We supply drive parts to a large maker of packaging machines, whose buyers reopen our price every year.
For its next range we need an AC servo motor with a holding brake and position feedback, in one unit.

1. Output: 1 kW at 3000 rpm, 9.54 N m peak, and speeds up to 5000 rpm. The customer's 220 V three-phase drive gives 7.3 A continuously and 21.9 A for a few seconds.
2. Rotor inertia of 4 kg cm² at most, for short cycles.
3. The brake holds 8 N m whenever power is lost. Its supply is 24 V DC ±10 %.
4. Feedback of 17 bits a turn, on a 5 V serial link.
5. The machine plate has a 95 mm through bore for an h7 spigot 5 mm high, and four M8 bolts on a 115 mm circle, tightened from the motor's side. The flange is 100 mm square.
6. The shaft is 22 h6 and ends 45 mm from the mounting face, with 37 mm usable, an 8 x 7 x 32 mm key and an M6 end thread.
7. The shaft carries 490 N radially at the middle of its usable length and 98 N axially either way. Bearings last 20,000 h at 3000 rpm.
8. Room: 215 mm behind the mounting face, and 115 mm from the axis on the connector side, without plugs.
9. Mass: 6 kg at most.
10. Existing cables end in MIL-DTL-5015 plugs: 20-18 for power and brake, 20-29 for feedback.
11. Air up to 40 °C, with washing nearby: IP65 with plugs mated. The shaft end sits inside a guard, but some later orders will want a 24 x 40 x 7 mm shaft seal.
12. Volume: 20,000 a year. Works cost: 180 euros at the start, with room to fall.

## Design

**What the numbers ask for**

1 kW at 3000 rpm is 1000 / 314 = 3.18 N m. The peak is three times that, which matches the drive's currents. The side load acts 26.5 mm in front of the mounting face. With bearing centres 13.5 and 149 mm behind the face, the front bearing takes 490 x 175.5 / 135.5 = 635 N and the rear one 145 N.

**Rotor: inertia against length**

Torque follows rotor diameter squared times length, and inertia follows the fourth power of diameter. I choose 52 mm by 45 mm. Rated torque then needs 17 kPa of shear at the rotor's surface, and the peak 50 kPa. The active cylinder weighs about 0.74 kg and has 2.5 kg cm²; shaft, brake hub and disc bring the total to about 3.3. A 60 mm rotor of equal torque would reach about 4.1 and miss the limit. A 44 mm rotor would be 18 mm longer and use up nearly all the room.

Ten N42SH magnets sit on a laminated core. At 5000 rpm each pulls outward with about 95 N, so the 0.2 mm glass band carries 10 x 95 / 2π = 150 N on 9 mm², or 17 MPa. The band leaves 0.4 mm of running gap.

**Stator: coils wound in the open**

A one-piece stator must be wound through narrow slot openings, which is slow and wastes slot space. Twelve loose teeth wind easily, but then the bore depends on twelve joints. I split the core otherwise: the teeth form one star, joined by 0.5 mm bridges at the bore, and a separate yoke ring closes over their dovetails. Wound bobbins slide on from outside. The bridges leak some flux; the torque lost is still to be calculated.

Each coil has 24 turns of 1.1 mm wire, and four coils in series make a phase. That is about 13 m of wire, or 0.23 ohm, and 37 W of cold copper loss at 7.3 A. I estimate 3.4 N m at 7.3 A and 9.8 N m at 21.9 A with warm magnets. At 5000 rpm the back-EMF is about 150 V between lines, below the 220 V supply.

The sheet is 0.5 mm M400-50A. At 250 Hz a 0.35 mm sheet would lose less, but needs 129 sheets a stack in place of 90; the cost aim decides for 0.5. The outlines of rotor, teeth and yoke nest, so one strip can yield all three. Bobbins are moulded in glass-filled PBT, and 0.25 mm flame-retardant polycarbonate film separates the coils.

**A body that grips the stator and clears the bolts**

The housing is a 6063 extrusion, sawn and bored. A cast-iron one of the same shape would add about 1.1 kg and break the mass limit. Its four lobes leave the corners open, so M8 socket heads pass with about 1 mm to spare.

The housing is heated to 170 °C and shrunk onto the yoke with 0.089 to 0.207 mm of interference. Aluminium grows more than steel: at 94 °C, my estimate for rated load, 0.078 mm of this is gone. The remaining 0.011 mm still holds about 50 N m. Just above 100 °C the grip ends, so a dog-point screw in the yoke's keyway backs it up.

Front flange, rear shield, encoder cap and socket base are A380 die castings; at 20,000 a year the dies pay, and machining is left to seats, joint faces and holes. They need draft and even walls, hence the cored flange with its ribs.

**Bearings and shaft**

The optional seal needs a 24 mm land, so the front bearing is the next bore up, a 6205. With about 14 kN of capacity, it lasts (14,000 / 635)³ million turns, or 59,000 h at 3000 rpm. The rear 6203 takes the axial load and the preload: 0.56 x 145 + 1.8 x 223 = 483 N, which against 9.5 kN of capacity gives 42,000 h.

The rear bearing is fixed and the front one floats on a wave spring. The other way round, the shaft's growth against the housing would move the encoder disc by about 0.13 mm, nearly all of its 0.15 mm allowance. The spring's 125 N exceeds the 98 N axial load, so a pull never unloads the rear bearing.

The C45 shaft is turned from bar, then its journals are ground. Its bending stress is highest at the grinding relief behind the front bearing: 18,800 N mm / 1444 mm³ = 13 MPa. Tripled for the sharp corners, it is 39 MPa against a fatigue limit near 250. The interface sets its diameter, not strength.

**Brake between rotor and rear bearing**

Behind the rear bearing, the brake would be easier to reach. But its 35 mm stack would then push the encoder disc from 17.5 to 52.5 mm beyond the bearing's centre, and run-out would grow with it. I put it inside.

Six springs of 84 N clamp a disc with two lined faces at 27.6 mm mean radius. The linings are bought with a friction of at least 0.35: 2 x 0.35 x 504 x 0.0276 = 9.7 N m. The 24 V coil pulls the armature back across 0.25 mm. There is no adjuster. Spacers, armature and lined disc hold the gap within 0.05 mm, which asks for faced or ground ends. The magnet body is turned from free-cutting steel, the plates are blanked and ground, and the splined hub is sintered.

**17 bits without a second set of bearings**

A resolver bears more heat, but its single cycle a turn would have to be split 131,072 times. A glass disc with 2048 lines needs only 64 steps a line. A ready encoder with its own bearings and coupling costs more, so the disc rides on the motor's shaft. Its hub is set to a gauge for a 0.5 mm read gap, and the disc is centred while the shaft turns. Two dowels place the receiver's board.

**Leads and sealing**

A ring-shaped board joins the coils and forms the star point, so only three phase leads leave the stator. They end in a keyed plug, as do the brake and feedback leads. The power socket stands on a 30 mm base, which has room for a spare loop of each lead; the socket ends 102 mm from the axis. O-rings of 1.5 mm cord, squeezed to 1.15 mm, seal both housing joints and the cap. Flat gaskets seal the sockets and the base. Bare lands through the gaskets earth the sockets.

**Order of assembly and service**

Rotor, brake and rear shield are built as one cartridge, which enters the housing from behind after the stator. The flange follows, then the power socket, the encoder and the cap. The encoder can be replaced under the cap. The brake can't be reached without drawing the cartridge.

**Check against the brief**

1. Output: to be tested. The estimated margin is 7 % at rated torque and 3 % at the peak. A shortfall needs a longer stack; the voltage under load at 5000 rpm is still to be worked out.
2. Inertia: met, about 3.3 of 4 kg cm².
3. Brake: holding met by calculation, 9.7 N m against 8. Release at 21.6 V and 120 °C is to be tested: I estimate 650 N against the springs' 504 N at a 0.3 mm gap, but only about 530 N at 0.35 mm, which is the wear limit. If that fails, 450 N of spring still holds 8.7 N m. Play in the splines lets a held shaft rock by about 1°.
4. Feedback: 2048 x 64 gives 17 bits; accuracy to be tested. The 5 V link has leads but no circuit drawn yet; its protocol must be asked for.
5. Mounting: met, 95 h7 x 5 mm spigot, four 9 mm holes for M8 on 115 mm, 100 mm square.
6. Shaft end: met, 22 h6 x 45 mm, 37 usable, 8 x 7 x 32 key, M6.
7. Loads: fatigue life met, 42,000 h against 20,000 at the weaker bearing; grease life to be worked out at running heat, then tested.
8. Room: met, 192.5 of 215 mm and 102 of 115 mm.
9. Mass: about 5.3 kg by estimate, within the 6 kg limit, to be weighed. My own aim of 4.7 kg is missed by 0.6 kg, to be sought in castings and brake.
10. Connectors: met in size, 20-18 and 20-29; the customer must confirm the pins.
11. IP65: to be tested, above all under the socket base, where the housing's grooves and the base's core holes leave as little as 1.7 mm of gasket beside the window. A leak there means smaller core holes. The shaft seal's seat is there, and stays empty in this motor.
12. Cost: not costed; quotes must be set against the 180 euros before release. The extruded housing, die castings, 0.5 mm sheet and bearingless encoder serve it.

Heat is the main weak spot: the rise over 40 °C air must be calculated, then measured. The winding may reach 120 °C and has no sensor; the power socket has free pins for one, if the customer's drive can read it, which is an open question. The encoder may see 100 °C, so its parts must be of the 125 °C grade.

design.py (build123d, millimetres) builds the pieces and their assembly, and ends with product, the parts list, where each made piece names the folder of its shop programs. Its other words: bodies: what moves as one, the first standing still; joins: how the copies of a body hold; joints: a tree, each at 0 in the pose drawn; after: joints that move first; flexible: thin and springy; stops: copies that meet at the end of a range; springs: their two ends; cables: drawn only; order: each copy with the way it comes from, and how far; show: about six seconds of the product at work; stands: false if it is held, hung or bolted down; mounted: what a wall, door or bench holds; in_place: wound, tied or threaded where it sits; carries: the load of its use; yearly: how many are made in a year; spec: the ratings, loads, sizes and flows of such a product; drives: what moves each axis; tools: tool points with their payload; tolerances: datums, sizes and fits that matter, by piece. Part 1 of 3:

FILE: design.py
"""AC servo motor, 100 mm frame, 1 kW at 3000 rpm, with a holding brake and a 17-bit optical encoder.

Pieces are drawn with the motor's axis along z, the shaft's tip toward -z and the sockets toward +x.
Names that end in _AT are distances from the mounting face.
"""
import math

from build123d import *


# ---- Shop sizes
STOCK = 0.5  # left on cast faces that are machined
DRAFT_OUT, DRAFT_IN, CAST_R = 1.5, 3, 1
LEAD_IN = 0.5
SLIP, REGISTER_PLAY, PRESS, SHRINK = 0.04, 0.07, 0.03, 0.1  # on diameter
JOURNAL_OVER, SEAT_OVER, KEY_TIGHT = 0.01, 0.02, 0.02  # k6 journals, H7 bearing seats, P9 keyways
FRONT_K6, REAR_K6 = (0.002, 0.015), (0.001, 0.012)  # the journals' limits over the bearings' bores
SHAFT_H6, SPIGOT_H7, FRONT_SEAT_H7 = (-0.013, 0), (-0.035, 0), (0, 0.03)  # ISO 286 limits of the drive end, the spigot and the floating bearing's seat
YOKE_LIMITS, CORE_BORE_LIMITS = (0, 0.096), (-0.042, 0.02)  # as punched; a worn die leaves rims larger and holes smaller, so both fits only tighten
DOWEL_TIGHT, BOND = 0.02, 0.05  # reamed dowel holes, and a glue line
PITCH = {3: 0.5, 4: 0.7, 5: 0.8, 6: 1}
CLEARANCE = {3: 3.4, 4: 4.5, 5: 5.5}
CORD, SEAL_DEPTH, SEAL_WIDTH, SEAL_LAND = 1.5, 1.15, 2, 1.5  # O-rings and their grooves

# ---- Outline of the frame
FRAME, LOBE, LOBE_R, BARREL_D = 100, 66, 3, 99
GROOVE_W, GROOVE_OFFSETS = 3, (8, 14, 20)
TIE_PCD, TIE_ANGLE, TIE_DEPTH = 106, 31, 13.5

# ---- Front flange: 95 h7 spigot and four M8 bolts on a 115 circle, IEC 60072 flange FF115
FLANGE_T, CORNER_D, CORNER_R = 12, 133, 6
SPIGOT_D, SPIGOT_UNDER, SPIGOT_H = 95, 0.02, 5
MOUNT_PCD, MOUNT_D = 115, 9
RIM_BORE, LEDGE_Z, RECESS_D = 87, -2, 74
BOSS_D, BOSS_H, BOSS_R, BOSS_FOOT_D, BOSS_FOOT_H = 49, 7, 1.8, 56, 2
POCKET_W, POCKET_DEPTH, WASHER_T = 9.2, 6, 0.6
FLANGE_WEB, FLANGE_ROOM_D, FRONT_HUB_D, FLANGE_RIBS, RIB_W = 3.5, 85, 60, 8, 3
OIL_SEAL_D, OIL_SEAL_AT, SHAFT_HOLE_D = 40, -4, 24.6  # seat for an optional 24 x 40 x 7 lip seal
REGISTER_L, CORNER_CORE_D, CORNER_CORE_PCD = 6, 6, 104
CORNER_SLOT, CORNER_SLOT_DEPTH, CORNER_SLOT_R, CORNER_SLOT_ANGLES = (11, 2.6), 7, 47.9, (18, 72)
CORNER_PIN_D, CORNER_PIN_DEPTH, CORNER_PIN_R, CORNER_PIN_ANGLES = 3, 9, 48.1, (38.5, 51.5)  # under the lobes, which leave 1.5 of wall

# ---- Housing
HOUSING_AT, HOUSING_L = 14, 123
STATOR_D, REAR_BORE, EXTRUDED_BORE = 92, 91, 90
PAD_X, PAD_L, PAD_R, PAD_FOOT_L, PAD_AT = 48.5, 47, 5, 27, 109  # flat for the socket base; its arms stop short of the rear screw's thread
PHASE_WINDOW, PHASE_WINDOW_R, BRAKE_WINDOW_D = (17, 10), 2.5, 10  # the two plugs go in through these
EARTH_AT, EARTH_X, EARTH_BOSS_D, EARTH_WASHER_T = PAD_AT, FRAME / 2, 8.5, 0.5  # a bare boss that gives the earth screw 4.5 of thread
DOWEL, DOWEL_IN, DOWEL_ANGLE = (3, 10), 6, 180 - TIE_ANGLE  # clocks the rear shield

# ---- Bearings: bore, outside, width
FRONT_BEARING, FRONT_BEARING_AT = (25, 52, 15), 6
REAR_BEARING, REAR_BEARING_AT = (17, 40, 12), 143
FRONT_SEAT_D, REAR_SEAT_D = FRONT_BEARING[1] + SEAT_OVER, REAR_BEARING[1] + SEAT_OVER
WAVE_D, WAVE_BORE, WAVE_T, WAVE_H, WAVE_FREE, WAVES = 51, 43, 0.5, 2, 3, 4  # 125 N of preload, more than the rated axial load
RETAINER_D, RETAINER_BORE, RETAINER_T = 57, 34, 1.9
NIP = 0.15  # the rear outer ring, 12 +0/-0.12 wide, stands out of its seat, so that the retainer always clamps it
CIRCLIP_GROOVE_D, CIRCLIP_GROOVE_W, CIRCLIP_T = 16.2, 1.1, 1  # DIN 471 for 17

# ---- Rear shield
SHIELD_AT, SHIELD_T, EAR_T, EAR_POCKET_D = HOUSING_AT + HOUSING_L, 8, 4, 11
CAP_SEAT, CAP_SEAT_D, CAP_PILOT_D, CAP_PILOT_L = 11, 73, 66, 5.5
SHIELD_WEB, SHIELD_ROOM_D, REAR_HUB_D, REAR_HUB_H, SHOULDER_BORE = 3.5, 84, 47, 21, 34
HUB_SCREW_PCD, HUB_BOSS_W, BRAKE_PAD_W = 49, 7, 10
HUB_SCREW_ANGLES, LUG_ANGLES = (110, 225, 345), (60, 180, 305)  # uneven, so that encoder, brake and cap fit one way only

# ---- Encoder cap
CAP_AT, CAP_L, CAP_D, CAP_WALL, CAP_DRAFT = SHIELD_AT + CAP_SEAT, 41.5, 70, 2.5, 1
CAP_CROWN = 3
CAP_RIBS, CAP_RIB_H, CAP_RIB_ROOT, CAP_RIB_TIP = 28, 1.5, 2.8, 1.2
CAP_SCREW_PCD, CAP_EAR_W, CAP_EAR_T = 83, 8, 3
CAP_BOX_W, CAP_BOX_X = 41, 38  # seat of the feedback socket

# ---- Sockets: MIL-DTL-5015 box receptacles, shell size 20, class R, whose resilient inserts seal round the contacts
SOCKET_FLANGE, SOCKET_FLANGE_T, SOCKET_HOLES = 38.1, 3, 29.4
SOCKET_THREAD_D, SOCKET_L, SOCKET_BACK_D, SOCKET_BACK_L, CUP_L = 31.75, 19, 27, 5, 4  # 1 1/4-18 UNEF
SOCKET_PORT_D, GASKET_T, GASKET_SET = 29, 1, 0.8
LAND_D, LAND_HOLE_D, BOND_WASHER_T = 6, 6.4, 0.45  # bare lands stand through the gaskets: they earth base and sockets, and set the squeeze
BASE_H, BASE_FOOT_L, BASE_FOOT_W, BASE_FOOT_T, BASE_WALL = 30, PAD_FOOT_L - 1, 60, 4, 2.5
BASE_WINDOW, BASE_WINDOW_R, BASE_WINDOW_H, BASE_SCREWS = (36, 20), 3, 12, (16, 52)

# ---- Keyed headers and their plugs: width, length, height, the header's floor and the plug's height
HEADER_PITCH, SIGNAL_HOLE_D, PHASE_PITCH = 2, 0.75, 5.08
FIVE_WAY, TWO_WAY, POWER_WAY = (4.5, 11.9, 6, 1.5, 7), (4.5, 5.9, 6, 1.5, 7), (8, 15.2, 9.5, 3, 14)

# ---- Shaft: 22 h6 with a DIN 6885 A key
SHAFT_D, SHAFT_OUT, SHAFT_USABLE, SEAL_LAND_D, SHOULDER_R = 22, 45, 37, 24, 0.6
KEY, KEY_AT, KEYWAY_DEPTH = (8, 7, 32), -42.5, 4
END_THREAD, END_THREAD_L, END_CENTRE_D, TAIL_CENTRE_D = 6, 20, 6.6, 4  # 60 degree centres at both ends
COLLAR_D, CORE_SEAT_D, NECK_D, HUB_SEAT_D, BRAKE_NECK_D = 31, 26, 25, 22, 21
TAIL_D, TAIL_AT, TAIL_L, TAIL_FLAT_X, TAIL_FLAT_L = 8, 158, 9, 3.5, 6.5  # the flat lies in line with the keys
RELIEF_W, RELIEF_DEPTH = 2, 0.25

# ---- Stator: 12 teeth of 24 turns, four coils a phase in star, 0.23 ohm; with the magnets at 100 C, 3.4 N m at 7.3 A and 9.8 at 21.9
CORE_AT, SHEET, SHEETS = 36, 0.5, 90
STACK = SHEET * SHEETS
TEETH, STATOR_BORE, TOOTH_W, SHOE_X, BRIDGE, BRIDGE_ANGLE = 12, 53.2, 7, 28, 0.5, 4
YOKE_X, DOVETAIL_H, DOVETAIL_NECK, DOVETAIL_W, DOVETAIL_PLAY = 41, 2, 4, 5, 0.05  # the yoke goes on warm and closes on the teeth
YOKE_KEYWAY_X, YOKE_KEYWAY_W, DOG_D, DOG_L = 45, 2.6, 2.5, 1.2  # an ISO 4028 screw's dog point clocks the stator, and holds it if the housing overheats
STATOR_SCREW_AT = CORE_AT + STACK / 2
BOBBIN_WALL, BOBBIN_PLAY, BOBBIN_END_PLAY, BOBBIN_DRAFT, CHEEK_T, CHEEK_FRONT, CHEEK_REAR = 0.8, 0.1, 0.3, 0.6, 1, 14, 10
BARREL_R, BARREL_FILLET, CHEEK_GAP = 4.55, 0.4, 0.11
COPPER_D, WIRE_D, WIRE_PITCH, CROSSOVER = 1.1, 1.18, 1.2, 1.1  # inverter-duty wire, bare and over its grade 2 enamel
LAYERS = (range(1, 9), range(8, 0, -1), range(2, 9))  # the places that each layer fills, in winding order
LAST_PLACE = 7  # the run out to the board stays 3 from the yoke, round the cheek's edge
SEPARATOR_T, SEPARATOR_W, SEPARATOR_R, SEPARATOR_CORNER = 0.25, 15, 27.25, 1  # one in each slot, from the bridge to the yoke and past both coil ends
BOARD_T, LINK_BOARD_D, LINK_BOARD_BORE, LINK_R, COIL_HOLE_D, PHASE_HOLE_D = 1.6, 87, 55, 34.6, 1.4, 1.4
LINK_BOARD_AT = CORE_AT + STACK + CHEEK_REAR
PHASE_HOLES = {"U": (LINK_R, 0), "V": (LINK_R, PHASE_PITCH), "W": (LINK_R, -PHASE_PITCH)}
PHASE_HEADER_X, PHASE_HEADER_AT = 33, LINK_BOARD_AT + BOARD_T + POWER_WAY[0] / 2

# ---- Rotor: ten surface magnets under a glass band, 3.3 kg cm2 with the brake's disc
POLES, ROTOR_D, MAGNET_T, MAGNET_W, MAGNET_L, BAND_T = 10, 52, 3.5, 13.5, STACK - 0.5, 0.2
MAGNET_X, MAGNET_RIB_H = ROTOR_D / 2 - MAGNET_T, 0.5
ROTOR_HOLE_D, ROTOR_HOLE_PCD = 5, 35
CORE_KEY, KEY_HEADROOM = (8, 7, 40), 0.3
RING_D, RING_T, RING_BORE = 51, 5, CORE_SEAT_D - 0.02

# ---- Brake: six springs of 84 N on two faces at R27.6 hold 11 N m at a friction of 0.4, and 8.4 at 0.3
BRAKE_D, BRAKE_BORE, BRAKE_L, BRAKE_BACK_AT, BRAKE_PCD = 80, 26, 22, 138, 70
COIL_BORE, COIL_D, COIL_DEPTH, COIL_PLAY = 41, 60, 16.5, 0.1
BRAKE_LEAD_D, BRAKE_LEAD_Z, BRAKE_HEADER_X, BRAKE_HEADER_SEAT_D = 4, 5.5, 38, 8
AIR_GAP, ARMATURE_T, LINING_T, DISC_T, PLATE_T = 0.25, 5, 1.5, 1.9, 2.9  # ground faces and turned spacers hold the gap within 0.05
SPACER_WITHIN, ARMATURE_WITHIN = 0.02, 0.01  # their shares of the gap's tolerance
PACK_T = DISC_T + 2 * (BOND + LINING_T)  # the linings are ground to this, within 0.02, after they are bonded
DISC_D, LINING_BORE, PLATE_BORE, SPACER_D, NOTCH_W = 61, 49, 46, 7, 8.5
SPRINGS, SPRING_ANGLE, SPRING_D, SPRING_WIRE, SPRING_COILS, SPRING_FREE = 6, 20, 6.5, 1.2, 10, 23.2
SPRING_POCKET_D, SPRING_POCKET_L = 7, 17
SPACER_ANGLE, FIXING_DEPTH, FIXING_SINK_D, FIXING_SINK = 100, 7.1, 7.5, 3
SPLINES, SPLINE_ROOT_D, SPLINE_D, SPLINE_PLAY, HUB_L, HUB_CLEAR = 12, 36, 40, 0.12, 16, 1
HUB_KEY, HUB_KEYWAY_DEPTH, HUB_KEYWAY_R, HUB_PRESS = (6, 6, 14), 3.5, 0.3, 0.02
HUB_KEY_PLAY = 0.2  # the keyway stays as sintered; the press fit holds the hub without backlash, and the key backs it up
BRAKE_AT = BRAKE_BACK_AT - BRAKE_L
BRAKE_LEAD_AT, ARMATURE_AT = BRAKE_AT + BRAKE_LEAD_Z, BRAKE_AT - AIR_GAP - ARMATURE_T
SPACER_AT, HUB_AT = ARMATURE_AT - PACK_T, ARMATURE_AT - HUB_CLEAR - HUB_L
DISC_AT = SPACER_AT + LINING_T + BOND
SPACER_L, PLATE_AT, SPRING_L = BRAKE_AT - SPACER_AT, SPACER_AT - PLATE_T, SPRING_POCKET_L + AIR_GAP

# ---- Encoder
ENCODER_AT, ENCODER_D, ENCODER_BORE, ENCODER_T, ENCODER_PILOT_L = SHIELD_AT + REAR_HUB_H, 56.5, 24, 4, 1.5
POST_PCD, POST_ANGLE, POST_D, POST_TOP = 47, 45, 7, 11
BOARD_DOWEL, BOARD_DOWEL_IN, BOARD_DOWEL_ANGLE, BOARD_DOWEL_HOLE_D, DOWEL_POST_D = (2, 6), 3.5, 135, 2.05, 5.5  # two dowels put the receiver over the track
TRACK_R, EMITTER_ANGLE = 17.5, 90
EMITTER_D, EMITTER_H, EMITTER_RIM_D, EMITTER_RIM_T, EMITTER_TAB, EMITTER_PITCH = 4.7, 4.5, 5.4, 0.4, 1, 2.54  # TO-46
EMITTER_SEAT, EMITTER_SEAT_D, EMITTER_SLOT, EMITTER_RIB_W, EMITTER_RIB_H = 3, 5.8, 4, 9, 5.5
CODE_DISC_D, CODE_DISC_BORE, CODE_DISC_T, RECEIVER_H = 39, 18, 1, 1
READ_GAP = 0.5  # lines 0.05 apart cast a sharp shadow for 0.8 only; the hub is set to a gauge, which leaves 0.15 either way
CODE_HUB_D, CODE_HUB_AT, CODE_PILOT_D, CODE_PILOT_L, CODE_SCREW_Z = 22, 160, CODE_DISC_BORE - 0.2, 1.2, 3.5  # the pilot leaves room to centre the disc
ENCODER_BOARD_D, ENCODER_BOARD_BORE, ENCODER_BOARD_AT = 55, 9, ENCODER_AT + POST_TOP
CODE_DISC_AT = ENCODER_BOARD_AT - RECEIVER_H - READ_GAP - CODE_DISC_T
HEADER_X, HEADER_Y, EMITTER_HEADER_R, HEADER_PIN_OFFSET = -21, -6, 23, 0.55  # the headers' pins come through the board outside the code disc


def tan(angle):
    return math.tan(math.radians(angle))


def polar(radius, angle):
    return radius * math.cos(math.radians(angle)), radius * math.sin(math.radians(angle))


def evenly(count, start=0):
    return [start + 360 * k / count for k in range(count)]


def on_circle(diameter, angles):
    return [polar(diameter / 2, angle) for angle in angles]


def circle_of(diameter, count, start=0):
    return on_circle(diameter, evenly(count, start))


def corners(length, width):
    return [(i * length / 2, j * width / 2) for i, j in ((1, 1), (-1, 1), (-1, -1), (1, -1))]


def half_section(*points):
    """A closed (radius, z) outline, to be revolved about z; a third number rounds that corner."""
    with BuildSketch(Plane.XZ) as section:
        Polygon(*(point[:2] for point in points), align=None)
        for radius, z, corner in (point for point in points if len(point) == 3):
            fillet(section.vertices().sort_by_distance((radius, z, 0))[0], corner)
    return section.sketch


def blind_hole(diameter, depth):
    """A drilled hole from z = 0 down, with the drill's point."""
    with BuildPart() as hole:
        revolve(half_section((0, 0), (diameter / 2, 0), (diameter / 2, -depth), (0, -depth - diameter / 2 / tan(70))), Axis.Z)
    return hole.part


def drill_depth(size, depth):
    return depth + 2 * PITCH[size]


def tapped_hole(size, depth):
    """A blind metric thread from z = 0 down, with its tap drill's run-out."""
    with BuildPart() as hole:
        add(blind_hole(size - PITCH[size], drill_depth(size, depth)))
        extrude(Face(Wire.make_circle(size / 2)), -depth)
    return hole.part


def facing(point, normal):
    return Plane(origin=point, z_dir=normal)


def seal_groove(bore, start):
    """An O-ring groove in a register that enters this bore."""
    root = bore / 2 - SEAL_DEPTH
    return half_section((root, start), (bore / 2, start), (bore / 2, start + SEAL_WIDTH), (root, start + SEAL_WIDTH))


def frame_outline(z=0, across=FRAME):
    """Four lobes round the barrel; the corners stay free for the mounting bolts."""
    with BuildSketch(Plane.XY.offset(z)) as outline:
        RectangleRounded(across, LOBE, LOBE_R)
        RectangleRounded(LOBE, across, LOBE_R)
        Circle(BARREL_D / 2)
    return outline.sketch


def spokes(z, inner, outer, width, angles):
    """Radial bars with round ends, from centre to centre."""
    with BuildSketch(Plane.XY.offset(z)) as bars:
        for angle in angles:
            with Locations(polar((inner + outer) / 2, angle)):
                SlotCenterToCenter(outer - inner, width, rotation=angle)
    return bars.sketch


def lands(face, places):
    """Bare bosses round the screws, as high as the squeezed gasket."""
    with BuildPart() as bosses:
        with BuildSketch(face):
            with Locations(places):
                Circle(LAND_D / 2)
        extrude(amount=GASKET_SET, taper=DRAFT_IN)
    return bosses.part


TIES = circle_of(TIE_PCD, 4, TIE_ANGLE)
DOWEL_PLACE = polar(TIE_PCD / 2, DOWEL_ANGLE)
MOUNTS = circle_of(MOUNT_PCD, 4, 45)
HUB_SCREWS = on_circle(HUB_SCREW_PCD, HUB_SCREW_ANGLES)
CAP_SCREWS = on_circle(CAP_SCREW_PCD, LUG_ANGLES)
FIXINGS = on_circle(BRAKE_PCD, LUG_ANGLES)
SPACERS = circle_of(BRAKE_PCD, 3, SPACER_ANGLE)
SPRING_SEATS = circle_of(BRAKE_PCD, SPRINGS, SPRING_ANGLE)
POSTS = circle_of(POST_PCD, 3, POST_ANGLE)
BOARD_DOWELS = circle_of(POST_PCD, 2, BOARD_DOWEL_ANGLE)
SOCKET_SCREWS = corners(SOCKET_HOLES, SOCKET_HOLES)


# ======== Front flange
FRONT_SEAT_AT, FRONT_SEAT_END = FRONT_BEARING_AT - WAVE_H, FRONT_BEARING_AT + FRONT_BEARING[2]
FRONT_SEAL_AT = HOUSING_AT + REGISTER_L - LEAD_IN - SEAL_LAND - SEAL_WIDTH


def screw_pockets():
    """The four pockets that break through the flange's sides."""
    x, y = TIES[0]
    with BuildPart() as pockets:
        with BuildSketch(Plane.XY.offset(POCKET_DEPTH)):
            with PolarLocations(0, 4):
                with Locations((x + POCKET_W / 2, y)):
                    SlotCenterToCenter(POCKET_W, POCKET_W)
        extrude(amount=-POCKET_DEPTH - STOCK, taper=-DRAFT_IN)
    return pockets.part


def bolt_cores():
    """The cored leads of the four bolt holes."""
    with BuildPart() as cores:
        with BuildSketch(Plane.XY.offset(-STOCK)):
            with Locations(MOUNTS):
                Circle(MOUNT_D / 2 - STOCK / 2)
        extrude(amount=FLANGE_T + STOCK, taper=DRAFT_IN)
    return cores.part


def front_flange_casting():
    lean, top, hub_top, boss = tan(DRAFT_IN), HOUSING_AT + REGISTER_L + STOCK, FRONT_SEAT_END + STOCK, BOSS_D / 2
    seat, oil_seal, hole = FRONT_BEARING[1] / 2 - STOCK / 2, OIL_SEAL_D / 2 - STOCK / 2, SHAFT_HOLE_D / 2 - STOCK
    with BuildPart() as casting:
        with BuildSketch(Plane.XY.offset(-STOCK)) as plate:
            Rectangle(FRAME, FRAME)
            Circle(CORNER_D / 2, mode=Mode.INTERSECT)
            fillet(plate.vertices(), CORNER_R)
        extrude(amount=FLANGE_T + STOCK, taper=DRAFT_OUT)
        extrude(frame_outline(FLANGE_T, FRAME - 2 * (FLANGE_T + STOCK) * tan(DRAFT_OUT)), HOUSING_AT + STOCK - FLANGE_T, taper=DRAFT_OUT)
        # spigot, shaft boss, register and bearing hub
        revolve(half_section((0, -BOSS_H), (boss - 0.5, -BOSS_H, BOSS_R), (boss - 0.3, -SPIGOT_H), (SPIGOT_D / 2 + 0.2, -SPIGOT_H), (SPIGOT_D / 2 + 0.4, 0),
                             (STATOR_D / 2 + STOCK, HOUSING_AT), (STATOR_D / 2 + STOCK - REGISTER_L * lean, top), (FRONT_HUB_D / 2, top),
                             (FRONT_HUB_D / 2 - 0.1, hub_top), (0, hub_top)), Axis.Z)
        # stepped recess in the face with a low foot round the boss, and the ribbed room behind it
        revolve(half_section((boss - 0.3, -SPIGOT_H), (RIM_BORE / 2, -SPIGOT_H), (RIM_BORE / 2 - 0.5, LEDGE_Z, CAST_R), (RECESS_D / 2, LEDGE_Z, CAST_R),
                             (RECESS_D / 2 - 1, 0, CAST_R), (BOSS_FOOT_D / 2, 0, 0.8), (BOSS_FOOT_D / 2 - 0.2, -BOSS_FOOT_H, 0.8), (boss, -BOSS_FOOT_H, CAST_R)),
                Axis.Z, mode=Mode.SUBTRACT)
        slope = (top - FLANGE_WEB) * lean
        revolve(half_section((FRONT_HUB_D / 2, top), (FRONT_HUB_D / 2 + slope, FLANGE_WEB, CAST_R), (FLANGE_ROOM_D / 2 - slope, FLANGE_WEB, CAST_R),
                             (FLANGE_ROOM_D / 2, top)), Axis.Z, mode=Mode.SUBTRACT)
        extrude(spokes(FLANGE_WEB, FRONT_HUB_D / 2 - 1, FLANGE_ROOM_D / 2, RIB_W, evenly(FLANGE_RIBS, 180 / FLANGE_RIBS)), FLANGE_T - FLANGE_WEB, taper=DRAFT_IN)
        revolve(half_section((0, -BOSS_H), (hole - 3 * lean, -BOSS_H), (hole, OIL_SEAL_AT + STOCK), (oil_seal - 7 * lean, OIL_SEAL_AT + STOCK, CAST_R),
                             (oil_seal, FRONT_SEAT_AT + STOCK), (seat - FRONT_BEARING[2] * tan(2.5), FRONT_SEAT_AT + STOCK, CAST_R), (seat, hub_top),
                             (0, hub_top)), Axis.Z, mode=Mode.SUBTRACT)
        # cores in the thick corners: the leads of the screw holes, a blind pocket opposite each, and slots and pins beside them
        with BuildSketch(Plane.XY.offset(HOUSING_AT + STOCK)):
            with Locations(TIES):
                Circle(CLEARANCE[5] / 2 - STOCK / 2)
        extrude(amount=POCKET_DEPTH - HOUSING_AT - STOCK, taper=DRAFT_IN, mode=Mode.SUBTRACT)
        with BuildSketch(Plane.XY.offset(HOUSING_AT + STOCK)):
            with PolarLocations(CORNER_CORE_PCD / 2, 4, -TIE_ANGLE):
                Circle(CORNER_CORE_D / 2)
        extrude(amount=FLANGE_WEB - HOUSING_AT - STOCK, taper=DRAFT_IN, mode=Mode.SUBTRACT)
        with BuildSketch(Plane.XY.offset(HOUSING_AT + STOCK)):
            for angle in CORNER_SLOT_ANGLES:
                with PolarLocations(CORNER_SLOT_R, 4, angle):
                    SlotOverall(*CORNER_SLOT, rotation=90)
        extrude(amount=-CORNER_SLOT_DEPTH, taper=DRAFT_IN, mode=Mode.SUBTRACT)
        with BuildSketch(Plane.XY.offset(HOUSING_AT + STOCK)):
            for angle in CORNER_PIN_ANGLES:
                with PolarLocations(CORNER_PIN_R, 4, angle):
                    Circle(CORNER_PIN_D / 2)
        extrude(amount=-CORNER_PIN_DEPTH, taper=DRAFT_IN, mode=Mode.SUBTRACT)
        add(screw_pockets(), mode=Mode.SUBTRACT)
        add(bolt_cores(), mode=Mode.SUBTRACT)
    return casting.part


def make_front_flange():
    spigot, register, seat = (SPIGOT_D - SPIGOT_UNDER) / 2, (STATOR_D - REGISTER_PLAY) / 2, FRONT_SEAT_D / 2
    top, rim, hole = HOUSING_AT + REGISTER_L, CORNER_D / 2 + 1, SHAFT_HOLE_D / 2
    with BuildPart() as flange:
        add(front_flange_casting())
        # mounting face and spigot
        revolve(half_section((spigot - LEAD_IN, -SPIGOT_H), (spigot, LEAD_IN - SPIGOT_H), (spigot, 0), (rim, 0), (rim, -SPIGOT_H)), Axis.Z, mode=Mode.SUBTRACT)
        # housing face and register
        revolve(half_section((rim, HOUSING_AT), (register, HOUSING_AT), (register, top - LEAD_IN), (register - LEAD_IN, top),
                             (FRONT_HUB_D / 2 + 2, top), (FRONT_HUB_D / 2 + 2, top + 1), (rim, top + 1)), Axis.Z, mode=Mode.SUBTRACT)
        revolve(seal_groove(STATOR_D, FRONT_SEAL_AT), Axis.Z, mode=Mode.SUBTRACT)
        # bearing seat, lip seal seat and shaft hole
        revolve(half_section((0, -BOSS_H), (hole, -BOSS_H), (hole, OIL_SEAL_AT), (OIL_SEAL_D / 2, OIL_SEAL_AT), (OIL_SEAL_D / 2, FRONT_SEAT_AT - LEAD_IN),
                             (OIL_SEAL_D / 2 + LEAD_IN, FRONT_SEAT_AT), (seat, FRONT_SEAT_AT), (seat, FRONT_SEAT_END - LEAD_IN), (seat + LEAD_IN, FRONT_SEAT_END),
                             (FRONT_HUB_D / 2 + 1, FRONT_SEAT_END), (FRONT_HUB_D / 2 + 1, FRONT_SEAT_END + 1), (0, FRONT_SEAT_END + 1)), Axis.Z, mode=Mode.SUBTRACT)
        with Locations(MOUNTS):
            Hole(MOUNT_D / 2)
        with Locations(TIES):
            Hole(CLEARANCE[5] / 2)
    return flange.part


# ======== Housing
STATOR_SEAT_L = CORE_AT + STACK - HOUSING_AT
BASE_HOLES = [(PAD_X, y, PAD_AT - HOUSING_AT + z) for z, y in corners(*BASE_SCREWS)]
BASE_THREAD_L = 7


def housing_profile():
    with BuildSketch() as grooves:
        with PolarLocations(0, 4):
            with Locations([(FRAME / 2, side * y) for y in GROOVE_OFFSETS for side in (1, -1)]):
                Rectangle(FRAME / 5, GROOVE_W)
        Circle(BARREL_D / 2, mode=Mode.SUBTRACT)
    with BuildSketch() as profile:
        add(frame_outline())
        add(grooves.sketch, mode=Mode.SUBTRACT)
        fillet(profile.vertices().filter_by(lambda v: min(abs(v.X), abs(v.Y)) < LOBE / 2 - LOBE_R - 1), 0.4)
        fillet(profile.vertices().filter_by(lambda v: abs(min(abs(v.X), abs(v.Y)) - LOBE / 2) < 0.01 and max(abs(v.X), abs(v.Y)) < FRAME / 2 - LOBE_R - 1), 1)
        Circle(EXTRUDED_BORE / 2, mode=Mode.SUBTRACT)
    return profile.sketch


def make_housing():
    front, rear = STATOR_D / 2, REAR_BORE / 2
    with BuildPart() as housing:
        extrude(housing_profile(), HOUSING_L)
        # stator seat with its shoulder, and the rear register's bore
        revolve(half_section((0, 0), (front + LEAD_IN, 0), (front, 2 * LEAD_IN), (front, STATOR_SEAT_L), (rear, STATOR_SEAT_L),
                             (rear, HOUSING_L - 2 * LEAD_IN), (rear + LEAD_IN, HOUSING_L), (0, HOUSING_L)), Axis.Z, mode=Mode.SUBTRACT)
        with Locations([facing((x, y, z), (0, 0, way)) for x, y in TIES for z, way in ((0, -1), (HOUSING_L, 1))]):
            add(tapped_hole(5, TIE_DEPTH), mode=Mode.SUBTRACT)
        with Locations((*DOWEL_PLACE, HOUSING_L)):
            add(blind_hole(DOWEL[0] - DOWEL_TIGHT, DOWEL_IN + LEAD_IN), mode=Mode.SUBTRACT)
        # flat for the socket base round the earth boss, the plugs' windows, and the threads of the earth and stator screws
        with BuildSketch(Plane.YZ.offset(PAD_X)):
            with Locations((0, PAD_AT - HOUSING_AT)):
                RectangleRounded(PAD_L, PAD_L, PAD_R)
                Rectangle(FRAME, PAD_FOOT_L)
            with Locations((0, EARTH_AT - HOUSING_AT)):
                Circle(EARTH_BOSS_D / 2, mode=Mode.SUBTRACT)
        extrude(amount=FRAME / 2 - PAD_X, mode=Mode.SUBTRACT)
        with BuildSketch(Plane.YZ.offset(EARTH_X)):
            with Locations((0, PHASE_HEADER_AT - HOUSING_AT)):
                RectangleRounded(*PHASE_WINDOW, PHASE_WINDOW_R)
            with Locations((0, BRAKE_LEAD_AT - HOUSING_AT)):
                Circle(BRAKE_WINDOW_D / 2)
            with Locations((0, EARTH_AT - HOUSING_AT), (0, STATOR_SCREW_AT - HOUSING_AT)):
                Circle(4 / 2)
        extrude(amount=-10, mode=Mode.SUBTRACT)
        with Locations([facing(hole, (1, 0, 0)) for hole in BASE_HOLES]):
            add(tapped_hole(3, BASE_THREAD_L), mode=Mode.SUBTRACT)
    return housing.part


# ======== Rear shield, from the housing's end face
BRAKE_SEAT, RETAINER_SEAT, BEARING_FLOOR = BRAKE_BACK_AT - SHIELD_AT, REAR_BEARING_AT + NIP - SHIELD_AT, REAR_BEARING_AT + REAR_BEARING[2] - SHIELD_AT
REAR_SEAL_Z, CAP_SEAL_Z = LEAD_IN + SEAL_LAND - REGISTER_L, CAP_SEAT + CAP_PILOT_L - LEAD_IN - SEAL_LAND - SEAL_WIDTH
BRAKE_PILOT_L, CAP_THREAD_L, DOWEL_HOLE = 2, 6, (DOWEL[0] + 0.1, DOWEL[1] - DOWEL_IN + LEAD_IN)


def ear_pockets():
    """The lowered corners that the four rear screws stand on."""
    x, y = TIES[0]
    with BuildPart() as pockets:
        with BuildSketch(Plane.XY.offset(EAR_T)):
            with PolarLocations(0, 4):
                with Locations((x + EAR_POCKET_D / 2, y + EAR_POCKET_D / 2)):
                    RectangleRounded(2 * EAR_POCKET_D, 2 * EAR_POCKET_D, EAR_POCKET_D / 2)
        extrude(amount=SHIELD_T - EAR_T, taper=-DRAFT_IN)
    return pockets.part


def rear_shield_casting():
    lean, front = tan(DRAFT_IN), -REGISTER_L - STOCK
    pilot_top, hub_top, web = CAP_SEAT + CAP_PILOT_L, REAR_HUB_H + STOCK, CAP_SEAT - 1
    seat, floor = REAR_BEARING[1] / 2 - STOCK / 2, BEARING_FLOOR - STOCK
    with BuildPart() as casting:
        extrude(frame_outline(-STOCK), SHIELD_T + STOCK, taper=DRAFT_OUT)
        add(ear_pockets(), mode=Mode.SUBTRACT)
        # register, cap seat with its three lugs, and cap pilot
        revolve(half_section((0, front), (REAR_BORE / 2 + STOCK - REGISTER_L * lean, front), (REAR_BORE / 2 + STOCK, -STOCK), (CAP_SEAT_D / 2 + 0.2, SHIELD_T),
                             (CAP_SEAT_D / 2, CAP_SEAT + STOCK), (CAP_PILOT_D / 2 + STOCK, CAP_SEAT + STOCK),
                             (CAP_PILOT_D / 2 + STOCK - CAP_PILOT_L * lean, pilot_top), (0, pilot_top)), Axis.Z)
        extrude(spokes(SHIELD_T, CAP_PILOT_D / 2, CAP_SCREW_PCD / 2, CAP_EAR_W + 1, LUG_ANGLES), CAP_SEAT + STOCK - SHIELD_T, taper=DRAFT_IN)
        # rooms on both sides of the web
        revolve(half_section((0, front), (SHIELD_ROOM_D / 2, front), (SHIELD_ROOM_D / 2 - 10 * lean, SHIELD_T - SHIELD_WEB, CAST_R),
                             (CAP_PILOT_D / 2, SHIELD_T - SHIELD_WEB), (CAP_PILOT_D / 2 - 1.5, RETAINER_SEAT - STOCK), (0, RETAINER_SEAT - STOCK)), Axis.Z, mode=Mode.SUBTRACT)
        revolve(half_section((0, web), (CAP_PILOT_D / 2 - SHIELD_WEB - CAP_PILOT_L * lean, web, CAST_R), (CAP_PILOT_D / 2 - SHIELD_WEB, pilot_top), (0, pilot_top)),
                Axis.Z, mode=Mode.SUBTRACT)
        # pads for the brake, which also take the cap's screws; the leads of both holes are cored
        extrude(spokes(RETAINER_SEAT, BRAKE_PCD / 2 + 0.5, SHIELD_ROOM_D / 2 - 2, BRAKE_PAD_W, LUG_ANGLES),
                BRAKE_SEAT - BRAKE_PILOT_L - RETAINER_SEAT, taper=DRAFT_IN)
        with BuildSketch(Plane.XY.offset(BRAKE_SEAT - BRAKE_PILOT_L)):
            with Locations(FIXINGS):
                Circle((4 - PITCH[4]) / 2)
        extrude(amount=FIXING_DEPTH + 1, taper=DRAFT_IN, mode=Mode.SUBTRACT)
        with BuildSketch(Plane.XY.offset(CAP_SEAT + STOCK)):
            with Locations(CAP_SCREWS):
                Circle((3 - PITCH[3]) / 2)
        extrude(amount=-CAP_THREAD_L - STOCK, taper=DRAFT_IN, mode=Mode.SUBTRACT)
        # bearing hub with three screw bosses
        with BuildSketch(Plane.XY.offset(web)):
            Circle(REAR_HUB_D / 2 + 0.5)
            with Locations(HUB_SCREWS):
                Circle(HUB_BOSS_W / 2)
        extrude(amount=hub_top - web, taper=DRAFT_IN)
        revolve(half_section((0, RETAINER_SEAT - STOCK), (seat, RETAINER_SEAT - STOCK), (seat - REAR_BEARING[2] * lean, floor, CAST_R), (SHOULDER_BORE / 2 - STOCK, floor),
                             (SHOULDER_BORE / 2 - STOCK - 4 * lean, hub_top), (0, hub_top)), Axis.Z, mode=Mode.SUBTRACT)
    return casting.part


def make_rear_shield():
    register, pilot, seat, bore = (REAR_BORE - REGISTER_PLAY) / 2, (CAP_PILOT_D - REGISTER_PLAY) / 2, REAR_SEAT_D / 2, SHOULDER_BORE / 2
    rim, floor, pilot_top = CORNER_D / 2, BEARING_FLOOR, CAP_SEAT + CAP_PILOT_L
    brake, mouth = (BRAKE_D + REGISTER_PLAY) / 2, BRAKE_SEAT - BRAKE_PILOT_L
    with BuildPart() as shield:
        add(rear_shield_casting())
        # housing face and register
        revolve(half_section((rim, 0), (register, 0), (register, LEAD_IN - REGISTER_L), (register - LEAD_IN, -REGISTER_L), (0, -REGISTER_L),
                             (0, -REGISTER_L - 1), (rim, -REGISTER_L - 1)), Axis.Z, mode=Mode.SUBTRACT)
        revolve(seal_groove(REAR_BORE, REAR_SEAL_Z), Axis.Z, mode=Mode.SUBTRACT)
        # brake pilot, retainer face, bearing seat and encoder pilot
        revolve(half_section((0, mouth), (brake + LEAD_IN, mouth), (brake, mouth + LEAD_IN), (brake, BRAKE_SEAT), (RETAINER_D / 2 + 0.3, BRAKE_SEAT),
                             (RETAINER_D / 2 + 0.3, RETAINER_SEAT), (seat + LEAD_IN, RETAINER_SEAT), (seat, RETAINER_SEAT + LEAD_IN), (seat, floor), (bore, floor),
                             (bore, REAR_HUB_H - LEAD_IN), (bore + LEAD_IN, REAR_HUB_H), (rim, REAR_HUB_H), (rim, REAR_HUB_H + 1), (0, REAR_HUB_H + 1)),
                Axis.Z, mode=Mode.SUBTRACT)
        # cap seat and pilot
        revolve(half_section((rim, CAP_SEAT), (pilot, CAP_SEAT), (pilot, pilot_top - LEAD_IN), (pilot - LEAD_IN, pilot_top), (rim, pilot_top)), Axis.Z, mode=Mode.SUBTRACT)
        revolve(seal_groove(CAP_PILOT_D, CAP_SEAL_Z), Axis.Z, mode=Mode.SUBTRACT)
        with Locations(TIES):
            Hole(CLEARANCE[5] / 2)
        with Locations(HUB_SCREWS):
            Hole(3 / 2)
        with Locations([facing((x, y, BRAKE_SEAT), (0, 0, -1)) for x, y in FIXINGS]):
            add(tapped_hole(4, FIXING_DEPTH), mode=Mode.SUBTRACT)
        with Locations(facing((*DOWEL_PLACE, 0), (0, 0, -1))):
            add(blind_hole(*DOWEL_HOLE), mode=Mode.SUBTRACT)
        with Locations([(x, y, CAP_SEAT) for x, y in CAP_SCREWS]):
            add(tapped_hole(3, CAP_THREAD_L), mode=Mode.SUBTRACT)
    return shield.part


def make_bearing_retainer():
    with BuildPart() as retainer:
        with BuildSketch():
            Circle(RETAINER_D / 2)
            Circle(RETAINER_BORE / 2, mode=Mode.SUBTRACT)
            with Locations(HUB_SCREWS):
                Circle(CLEARANCE[3] / 2, mode=Mode.SUBTRACT)
        extrude(amount=RETAINER_T)
    return retainer.part


# ======== Encoder cap, from its seat
CAP_SOCKET_HOLES = [(CAP_BOX_X + GASKET_SET, y, CAP_L / 2 + z) for y, z in SOCKET_SCREWS]
SOCKET_THREAD_L, CAP_BORE_L = 5.5, CAP_PILOT_L + 0.3


def cap_rib():
    """One rib: a blunt ridge that narrows toward the cap's end."""
    with BuildPart() as rib:
        for z, root in ((-STOCK, CAP_RIB_ROOT), (CAP_L, CAP_RIB_ROOT - 0.8)):
            foot = CAP_D / 2 - z * tan(CAP_DRAFT)
            tip = CAP_RIB_TIP - (CAP_RIB_ROOT - root) / 2
            with BuildSketch(Plane.XY.offset(z)):
                Polygon((foot - 1, -root / 2), (foot - 0.1, -root / 2), (foot + CAP_RIB_H, -tip / 2), (foot + CAP_RIB_H, tip / 2),
                        (foot - 0.1, root / 2), (foot - 1, root / 2), align=None)
        loft(ruled=True)
    return rib.part


def crown(radius, z):
    """Half section of the shallow dome that closes the cap."""
    with BuildSketch(Plane.XZ) as dome:
        with BuildLine():
            TangentArc((0, z + CAP_CROWN), (radius, z), tangent=(1, 0))
            Polyline((radius, z), (0, z), (0, z + CAP_CROWN))
        make_face()
    return dome.sketch


def cap_room():
    mouth, roof = CAP_PILOT_D / 2 - STOCK, CAP_L - CAP_WALL
    shoulder = (mouth - roof * tan(DRAFT_OUT), roof)
    with BuildSketch(Plane.XZ) as room:
        with BuildLine():
            TangentArc((0, roof + CAP_CROWN), shoulder, tangent=(1, 0))
            Polyline(shoulder, (mouth, -STOCK), (0, -STOCK), (0, roof + CAP_CROWN))
        make_face()
        fillet(room.vertices().sort_by_distance((*shoulder, 0))[0], 1.5)
    return room.sketch


def socket_port():
    """The opening behind the feedback socket and the leads of its four screw holes, which a side core forms."""
    with BuildPart() as port:
        with BuildSketch(Plane.YZ.offset(CAP_BOX_X)):
            with Locations((0, CAP_L / 2)):
                Circle(SOCKET_PORT_D / 2)
        extrude(amount=-14, taper=DRAFT_IN)
        with BuildSketch(Plane.YZ.offset(CAP_BOX_X + GASKET_SET)):
            with Locations([hole[1:] for hole in CAP_SOCKET_HOLES]):
                Circle((3 - PITCH[3]) / 2)
        extrude(amount=-SOCKET_THREAD_L, taper=DRAFT_IN)
    return port.part


def encoder_cap_casting():
    height = CAP_L + STOCK
    with BuildPart() as casting:
        with BuildSketch(Plane.XY.offset(-STOCK)):
            Circle(CAP_D / 2)
        extrude(amount=height, taper=CAP_DRAFT)
        with BuildSketch(Plane.XY.offset(-STOCK)):
            Rectangle(CAP_BOX_X + 2, CAP_BOX_W, align=(Align.MIN, Align.CENTER))
        extrude(amount=height, taper=CAP_DRAFT)
        split(bisect_by=Plane.YZ.offset(CAP_BOX_X), keep=Keep.BOTTOM)
        add(lands(Plane.YZ.offset(CAP_BOX_X), [hole[1:] for hole in CAP_SOCKET_HOLES]))
        revolve(crown(CAP_D / 2 - 2, CAP_L), Axis.Z)
        extrude(spokes(-STOCK, CAP_PILOT_D / 2, CAP_SCREW_PCD / 2, CAP_EAR_W, LUG_ANGLES), CAP_EAR_T + STOCK, taper=DRAFT_IN)
        with Locations([Rot(0, 0, 360 * k / CAP_RIBS) for k in range(3, CAP_RIBS - 2)]):
            add(cap_rib())
        revolve(cap_room(), Axis.Z, mode=Mode.SUBTRACT)
        add(socket_port(), mode=Mode.SUBTRACT)
    return casting.part


def make_encoder_cap():
    bore = CAP_PILOT_D / 2
    with BuildPart() as cap:
        add(encoder_cap_casting())
        # seat face and pilot bore
        revolve(half_section((0, -1), (FRAME / 2, -1), (FRAME / 2, 0), (bore + LEAD_IN, 0), (bore, 2 * LEAD_IN), (bore, CAP_BORE_L), (0, CAP_BORE_L)), Axis.Z, mode=Mode.SUBTRACT)
        with Locations(CAP_SCREWS):
            Hole(CLEARANCE[3] / 2)
        with Locations([facing(hole, (1, 0, 0)) for hole in CAP_SOCKET_HOLES]):
            add(tapped_hole(3, SOCKET_THREAD_L), mode=Mode.SUBTRACT)
    return cap.part


# ======== Power socket base, standing on z = 0 with x along the motor
BASE_L, BASE_CORE_D, BASE_CORE_H = 43, 6, BASE_H - 9


def base_cores():
    """Cores from below: under the socket's screws, and the window over the plugs and the earth screw."""
    with BuildPart() as cores:
        with BuildSketch():
            with Locations(SOCKET_SCREWS):
                Circle(BASE_CORE_D / 2)
        extrude(amount=BASE_CORE_H, taper=DRAFT_IN)
        with BuildSketch():
            RectangleRounded(*BASE_WINDOW, BASE_WINDOW_R)
        extrude(amount=BASE_WINDOW_H, taper=DRAFT_IN)
    return cores.part


def socket_base_casting():
    with BuildPart() as casting:
        with BuildSketch():
            RectangleRounded(BASE_FOOT_L, BASE_FOOT_W, 4)
        extrude(amount=BASE_FOOT_T, taper=DRAFT_OUT)
        with BuildSketch():
            RectangleRounded(BASE_L, BASE_L, 4)
        extrude(amount=BASE_H, taper=DRAFT_OUT)
        mouth = SOCKET_PORT_D / 2 + 2
        revolve(half_section((0, BASE_WALL), (mouth - BASE_H * tan(DRAFT_IN), BASE_WALL, CAST_R), (mouth, BASE_H), (0, BASE_H)), Axis.Z, mode=Mode.SUBTRACT)
        add(base_cores(), mode=Mode.SUBTRACT)
        add(lands(Plane.XY.offset(BASE_H), SOCKET_SCREWS))
        add(lands(Plane.XY.rotated((180, 0, 0)), corners(*BASE_SCREWS)))
    return casting.part


def make_socket_base():
    with BuildPart() as base:
        add(socket_base_casting())
        with Locations(corners(*BASE_SCREWS)):
            Hole(CLEARANCE[3] / 2)
        with Locations([(x, y, BASE_H + GASKET_SET) for x, y in SOCKET_SCREWS]):
            add(tapped_hole(3, SOCKET_THREAD_L), mode=Mode.SUBTRACT)
    return base.part


def make_base_gasket():
    with BuildPart() as gasket:
        with BuildSketch():
            RectangleRounded(BASE_L, BASE_L, 4)
            RectangleRounded(BASE_FOOT_L, BASE_FOOT_W + 2, 4)
            RectangleRounded(*BASE_WINDOW, BASE_WINDOW_R, mode=Mode.SUBTRACT)
            with Locations(corners(*BASE_SCREWS)):
                Circle(LAND_HOLE_D / 2, mode=Mode.SUBTRACT)
        extrude(amount=GASKET_T)
    return gasket.part


def make_socket_gasket():
    with BuildPart() as gasket:
        with BuildSketch():
            RectangleRounded(SOCKET_FLANGE + 1, SOCKET_FLANGE + 1, 4)
            Circle(SOCKET_PORT_D / 2, mode=Mode.SUBTRACT)
            with Locations(SOCKET_SCREWS):
                Circle(LAND_HOLE_D / 2, mode=Mode.SUBTRACT)
        extrude(amount=GASKET_T)
    return gasket.part


# ======== Shaft, from the mounting face
REAR_BEARING_END = REAR_BEARING_AT + REAR_BEARING[2]
SHAFT_STEPS = [  # diameter, from, to
    (SHAFT_D - 0.01, -SHAFT_OUT, SHAFT_USABLE - SHAFT_OUT),
    (SEAL_LAND_D, SHAFT_USABLE - SHAFT_OUT, FRONT_BEARING_AT - 1),
    (FRONT_BEARING[0] + JOURNAL_OVER, FRONT_BEARING_AT - 1, FRONT_SEAT_END),
    (COLLAR_D, FRONT_SEAT_END, CORE_AT - RING_T),
    (CORE_SEAT_D + PRESS, CORE_AT - RING_T, CORE_AT + STACK + RING_T + LEAD_IN),
    (NECK_D, CORE_AT + STACK + RING_T + LEAD_IN, HUB_AT),
    (HUB_SEAT_D + HUB_PRESS, HUB_AT, HUB_AT + HUB_L + LEAD_IN),
    (BRAKE_NECK_D, HUB_AT + HUB_L + LEAD_IN, REAR_BEARING_AT),
    (REAR_BEARING[0] + JOURNAL_OVER, REAR_BEARING_AT, TAIL_AT),
    (TAIL_D - SLIP / 2, TAIL_AT, TAIL_AT + TAIL_L),
]
SHAFT_GROOVES = [  # root diameter, from, width: run-outs for the grinding wheel, and the circlip's groove
    (FRONT_BEARING[0] - 2 * RELIEF_DEPTH, FRONT_SEAT_END - RELIEF_W, RELIEF_W),
    (REAR_BEARING[0] - 2 * RELIEF_DEPTH, REAR_BEARING_AT, RELIEF_W),
    (CIRCLIP_GROOVE_D, REAR_BEARING_END + CIRCLIP_T - CIRCLIP_GROOVE_W, CIRCLIP_GROOVE_W),
]
KEYWAYS = END_KEYWAY, CORE_KEYWAY, HUB_KEYWAY = [  # width, length, middle, floor
    (KEY[0] - KEY_TIGHT, KEY[2], KEY_AT + KEY[2] / 2, SHAFT_D / 2 - KEYWAY_DEPTH),
    (CORE_KEY[0] - KEY_TIGHT, CORE_KEY[2], CORE_AT + STACK / 2, CORE_SEAT_D / 2 - KEYWAY_DEPTH),
    (HUB_KEY[0] - KEY_TIGHT, HUB_KEY[2], HUB_AT + HUB_L / 2, HUB_SEAT_D / 2 - HUB_KEYWAY_DEPTH),
]


def shaft_outline(stock=None):
    """(radius, z) from tip to tail, with any stock on its steps; each step has a lead-in on the side that parts go on from."""
    points, collar = [], CORE_AT - RING_T
    for step in SHAFT_STEPS:
        diameter, start, end = step
        r, more = diameter / 2, (stock or {}).get(step, 0)
        lead = LEAD_IN if start == -SHAFT_OUT or diameter == COLLAR_D else 0.3
        points += [(r - lead, start), (r + more, start + lead + more)] if start < collar else [(r + more, start)]
        points += [(r + more, end - lead - more), (r - lead, end)] if end >= collar else [(r + more, end)]
    return points

def make_shaft():
    with BuildPart() as shaft:
        tip, lead_in, shoulder, *rest = shaft_outline()
        revolve(half_section((0, -SHAFT_OUT), tip, lead_in, (*shoulder, SHOULDER_R), *rest, (0, TAIL_AT + TAIL_L)), Axis.Z)
        for root, start, width in SHAFT_GROOVES:
            revolve(half_section((root / 2, start), (root / 2 + 1, start), (root / 2 + 1, start + width), (root / 2, start + width)), Axis.Z, mode=Mode.SUBTRACT)
        for width, length, middle, floor in KEYWAYS:
            with BuildSketch(Plane.YZ.offset(floor)):
                with Locations((0, middle)):
                    SlotOverall(length, width, rotation=90)
            extrude(amount=width, mode=Mode.SUBTRACT)
        with Locations((TAIL_FLAT_X, 0, TAIL_AT + TAIL_L)):
            Box(TAIL_D, TAIL_D, TAIL_FLAT_L, align=(Align.MIN, Align.CENTER, Align.MAX), mode=Mode.SUBTRACT)
        for z, way, mouth in ((-SHAFT_OUT, -1, END_CENTRE_D / 2), (TAIL_AT + TAIL_L, 1, TAIL_CENTRE_D / 2)):
            revolve(half_section((0, z), (mouth, z), (0, z - way * mouth / tan(30))), Axis.Z, mode=Mode.SUBTRACT)
        with Locations(facing((0, 0, -SHAFT_OUT), (0, 0, -1))):
            add(tapped_hole(END_THREAD, END_THREAD_L), mode=Mode.SUBTRACT)
    return shaft.part


# ======== Stator and rotor cores: electrical steel, insulated on both faces by its bonding varnish
def around(points, count):
    """One sector's (x, y) points, repeated round the axis."""
    return [tuple(Vector(x, y).rotate(Axis.Z, 360 * k / count))[:2] for k in range(count) for x, y in points]


def mirrored(points):
    return [(x, -y) for x, y in points] + points[::-1]


def dovetail(play=0):
    return [(YOKE_X, DOVETAIL_NECK / 2 + play), (YOKE_X + DOVETAIL_H + play, DOVETAIL_W / 2 + play)]


TOOTH_OUTLINE = around(mirrored([polar((STATOR_BORE / 2 + BRIDGE) / math.cos(math.radians(BRIDGE_ANGLE)), 180 / TEETH - BRIDGE_ANGLE), (SHOE_X, TOOTH_W / 2), (YOKE_X, TOOTH_W / 2), *dovetail()]), TEETH)
YOKE_OUTLINE = around([*mirrored(dovetail(DOVETAIL_PLAY)), (YOKE_X, YOKE_X * tan(180 / TEETH))], TEETH)
ROTOR_OUTLINE = around(mirrored([(MAGNET_X + MAGNET_RIB_H, MAGNET_W / 2 + 0.1), (MAGNET_X, MAGNET_W / 2 + 0.1)]), POLES)


def make_tooth_lamination():
    # the twelve teeth hang together on thin bridges, not as loose segments
    with BuildPart() as lamination:
        with BuildSketch():
            Polygon(*TOOTH_OUTLINE, align=None)
            Circle(STATOR_BORE / 2, mode=Mode.SUBTRACT)
        extrude(amount=SHEET)
    return lamination.part


def make_yoke_lamination():
    with BuildPart() as lamination:
        with BuildSketch():
            Circle((STATOR_D + SHRINK) / 2)
            Polygon(*YOKE_OUTLINE, align=None, mode=Mode.SUBTRACT)
            with Locations((YOKE_KEYWAY_X, 0)):
                Rectangle(YOKE_KEYWAY_W, YOKE_KEYWAY_W, align=(Align.MIN, Align.CENTER), mode=Mode.SUBTRACT)
        extrude(amount=SHEET)
    return lamination.part


def make_rotor_lamination():
    with BuildPart() as lamination:
        with BuildSketch():
            Polygon(*ROTOR_OUTLINE, align=None)
            Circle(CORE_SEAT_D / 2, mode=Mode.SUBTRACT)
            Rectangle(CORE_KEYWAY[3] + CORE_KEY[1] + KEY_HEADROOM, CORE_KEY[0] + SLIP, align=(Align.MIN, Align.CENTER), mode=Mode.SUBTRACT)
            with Locations([hole for k, hole in enumerate(circle_of(ROTOR_HOLE_PCD, POLES)) if k % (POLES // 2)]):  # none at the key, nor opposite it
                Circle(ROTOR_HOLE_D / 2, mode=Mode.SUBTRACT)
        extrude(amount=SHEET)
    return lamination.part


def make_balance_ring():
    with BuildPart() as ring:
        with BuildSketch():
            Circle(RING_D / 2)
            Circle(RING_BORE / 2, mode=Mode.SUBTRACT)
        extrude(amount=RING_T)
        chamfer(ring.edges().filter_by(GeomType.CIRCLE), LEAD_IN)
    return ring.part


# ======== Bobbin and coil, on the tooth that points along +x, from the middle of the stack
BOBBIN_IN, BOBBIN_OUT, WINDOW_L = SHOE_X + BOBBIN_PLAY, YOKE_X - BOBBIN_PLAY, STACK + 2 * BOBBIN_END_PLAY


def bobbin_windows():
    """The window for the tooth, and a hollow in each round end."""
    with BuildPart() as windows:
        with BuildSketch(Plane.YZ.offset(BOBBIN_IN)):
            SlotCenterToCenter(WINDOW_L, TOOTH_W + 2 * BOBBIN_PLAY, rotation=90)
            Rectangle(2 * BARREL_R, WINDOW_L + 3 * BOBBIN_WALL, mode=Mode.SUBTRACT)
            Rectangle(TOOTH_W + 2 * BOBBIN_PLAY, WINDOW_L)
        extrude(amount=BOBBIN_OUT - BOBBIN_IN, taper=-BOBBIN_DRAFT)
    return windows.part


def make_bobbin():
    front, rear = -STACK / 2 - CHEEK_FRONT, STACK / 2 + CHEEK_REAR
    with BuildPart() as bobbin:
        with BuildSketch(Plane.YZ.offset(BOBBIN_IN + CHEEK_T / 2)):
            SlotCenterToCenter(WINDOW_L, 2 * BARREL_R, rotation=90)
        extrude(amount=BOBBIN_OUT - BOBBIN_IN - CHEEK_T)
        # two cheeks, which thin toward their edges
        for x in (BOBBIN_IN, BOBBIN_OUT - CHEEK_T):
            half = x * tan(180 / TEETH) - CHEEK_GAP
            thin = (CHEEK_T - BOBBIN_WALL) / 2
            for y, inset in ((-half, thin), (0, 0), (half, thin)):
                with BuildSketch(Plane.XZ.offset(y)):
                    with Locations((x + CHEEK_T / 2, (front + rear) / 2)):
                        Rectangle(CHEEK_T - 2 * inset, rear - front - 2 * inset)
            loft(ruled=True)
        barrel_ends = bobbin.faces().filter_by(GeomType.CYLINDER)
        fillet(barrel_ends.edges().filter_by(Axis.X, reverse=True), BARREL_FILLET)
        add(bobbin_windows(), mode=Mode.SUBTRACT)
    return bobbin.part


def conductor(place, layer, side):
    return BOBBIN_IN + CHEEK_T + WIRE_PITCH * (place + 0.5), side * (BARREL_R + WIRE_D / 2 + WIRE_PITCH * layer)


COIL_START, COIL_END = conductor(0, 0, 1), conductor(LAST_PLACE, len(LAYERS), -1)


def coil_runs():
    """The wire's straight runs as (x, y, from z, to z); half circles join them, and the layers cross at the front."""
    turns = [(0, 0), *((place, layer) for layer, places in enumerate(LAYERS) for place in places), (LAST_PLACE, len(LAYERS))]
    lead, rear, runs = STACK / 2 + CHEEK_REAR + BOARD_T + 1, WINDOW_L / 2, []
    for k, (this, following) in enumerate(zip(turns, turns[1:])):
        front = -WINDOW_L / 2 - CROSSOVER * (this[1] + following[1])
        runs.append((*conductor(*this, 1), rear if k else lead, front))
        runs.append((*conductor(*following, -1), front, rear if k < len(turns) - 2 else lead))
    return runs


def make_coil():
    runs = coil_runs()
    with BuildPart() as coil:
        with BuildLine() as wire:
            for (x, y, start, end), following in zip(runs, [*runs[1:], None]):
                Line((x, y, start), (x, y, end))
                if following:
                    TangentArc((x, y, end), (*following[:2], end), tangent=(0, 0, math.copysign(1, end - start)))
        with BuildSketch(facing(runs[0][:3], (0, 0, -1))):
            Circle(WIRE_D / 2)
        sweep(path=wire.wire())
    return coil.part


def make_phase_separator():
    with BuildPart() as separator:
        with BuildSketch():
            RectangleRounded(SEPARATOR_W, CHEEK_FRONT + STACK + CHEEK_REAR, SEPARATOR_CORNER)
        extrude(amount=SEPARATOR_T)
    return separator.part


def make_connection_board():
    with BuildPart() as board:
        with BuildSketch():
            Circle(LINK_BOARD_D / 2)
            Circle(LINK_BOARD_BORE / 2, mode=Mode.SUBTRACT)
            with Locations(around([COIL_START, COIL_END], TEETH)):
                Circle(COIL_HOLE_D / 2, mode=Mode.SUBTRACT)
            with Locations(list(PHASE_HOLES.values())):
                Circle(PHASE_HOLE_D / 2, mode=Mode.SUBTRACT)
        extrude(amount=BOARD_T)
    return board.part


# ======== Brake
SPACER_THREAD_L, HUB_KEYWAY_X = 9, HUB_KEYWAY[3] + HUB_KEY[1] + KEY_HEADROOM


def brake_body_outline():
    """(radius, z) round the body, from the inner pole's face; the coil's groove lies between the poles."""
    bore, outside = BRAKE_BORE / 2, BRAKE_D / 2
    return [(bore + LEAD_IN, 0), (COIL_BORE / 2, 0), (COIL_BORE / 2, COIL_DEPTH), (COIL_D / 2, COIL_DEPTH), (COIL_D / 2, 0), (outside - 0.3, 0), (outside, 0.3),
            (outside, BRAKE_L - LEAD_IN), (outside - LEAD_IN, BRAKE_L), (bore + LEAD_IN, BRAKE_L), (bore, BRAKE_L - LEAD_IN), (bore, LEAD_IN)]


def make_brake_body():
    with BuildPart() as body:
        revolve(half_section(*brake_body_outline()), Axis.Z)
        with BuildSketch():
            with Locations(SPRING_SEATS):
                Circle(SPRING_POCKET_D / 2)
        extrude(amount=SPRING_POCKET_L, mode=Mode.SUBTRACT)
        with Locations([facing((x, y, 0), (0, 0, -1)) for x, y in FIXINGS]):
            CounterBoreHole(CLEARANCE[4] / 2, FIXING_SINK_D / 2, FIXING_SINK)
        with Locations([facing((x, y, 0), (0, 0, -1)) for x, y in SPACERS]):
            add(tapped_hole(4, SPACER_THREAD_L), mode=Mode.SUBTRACT)
        with Locations(facing((BRAKE_D / 2, 0, BRAKE_LEAD_Z), (1, 0, 0))):
            CounterBoreHole(BRAKE_LEAD_D / 2, BRAKE_HEADER_SEAT_D / 2, BRAKE_D / 2 - BRAKE_HEADER_X, (BRAKE_D - COIL_D) / 2 + 1)
    return body.part


def make_armature():
    with BuildPart() as armature:
        with BuildSketch():
            Circle(BRAKE_D / 2)
            Circle(BRAKE_BORE / 2, mode=Mode.SUBTRACT)
            add(spokes(0, BRAKE_PCD / 2, BRAKE_D / 2, NOTCH_W, LUG_ANGLES), mode=Mode.SUBTRACT)
            add(spokes(0, BRAKE_PCD / 2, BRAKE_D / 2, SPACER_D + 0.2, evenly(3, SPACER_ANGLE)), mode=Mode.SUBTRACT)
        extrude(amount=ARMATURE_T)
    return armature.part


def make_counter_plate():
    with BuildPart() as plate:
        with BuildSketch():
            Circle(BRAKE_D / 2 + 1)
            Circle(PLATE_BORE / 2, mode=Mode.SUBTRACT)
            add(spokes(0, BRAKE_PCD / 2, BRAKE_D / 2, NOTCH_W, LUG_ANGLES), mode=Mode.SUBTRACT)
            with Locations(SPACERS):
                Circle(CLEARANCE[4] / 2, mode=Mode.SUBTRACT)
        extrude(amount=PLATE_T)
    return plate.part


def make_spacer():
    with BuildPart() as spacer:
        with BuildSketch():
            Circle(SPACER_D / 2)
            Circle(CLEARANCE[4] / 2, mode=Mode.SUBTRACT)
        extrude(amount=SPACER_L)
        chamfer(spacer.edges().filter_by(GeomType.CIRCLE).group_by(SortBy.RADIUS)[-1], 0.3)
    return spacer.part
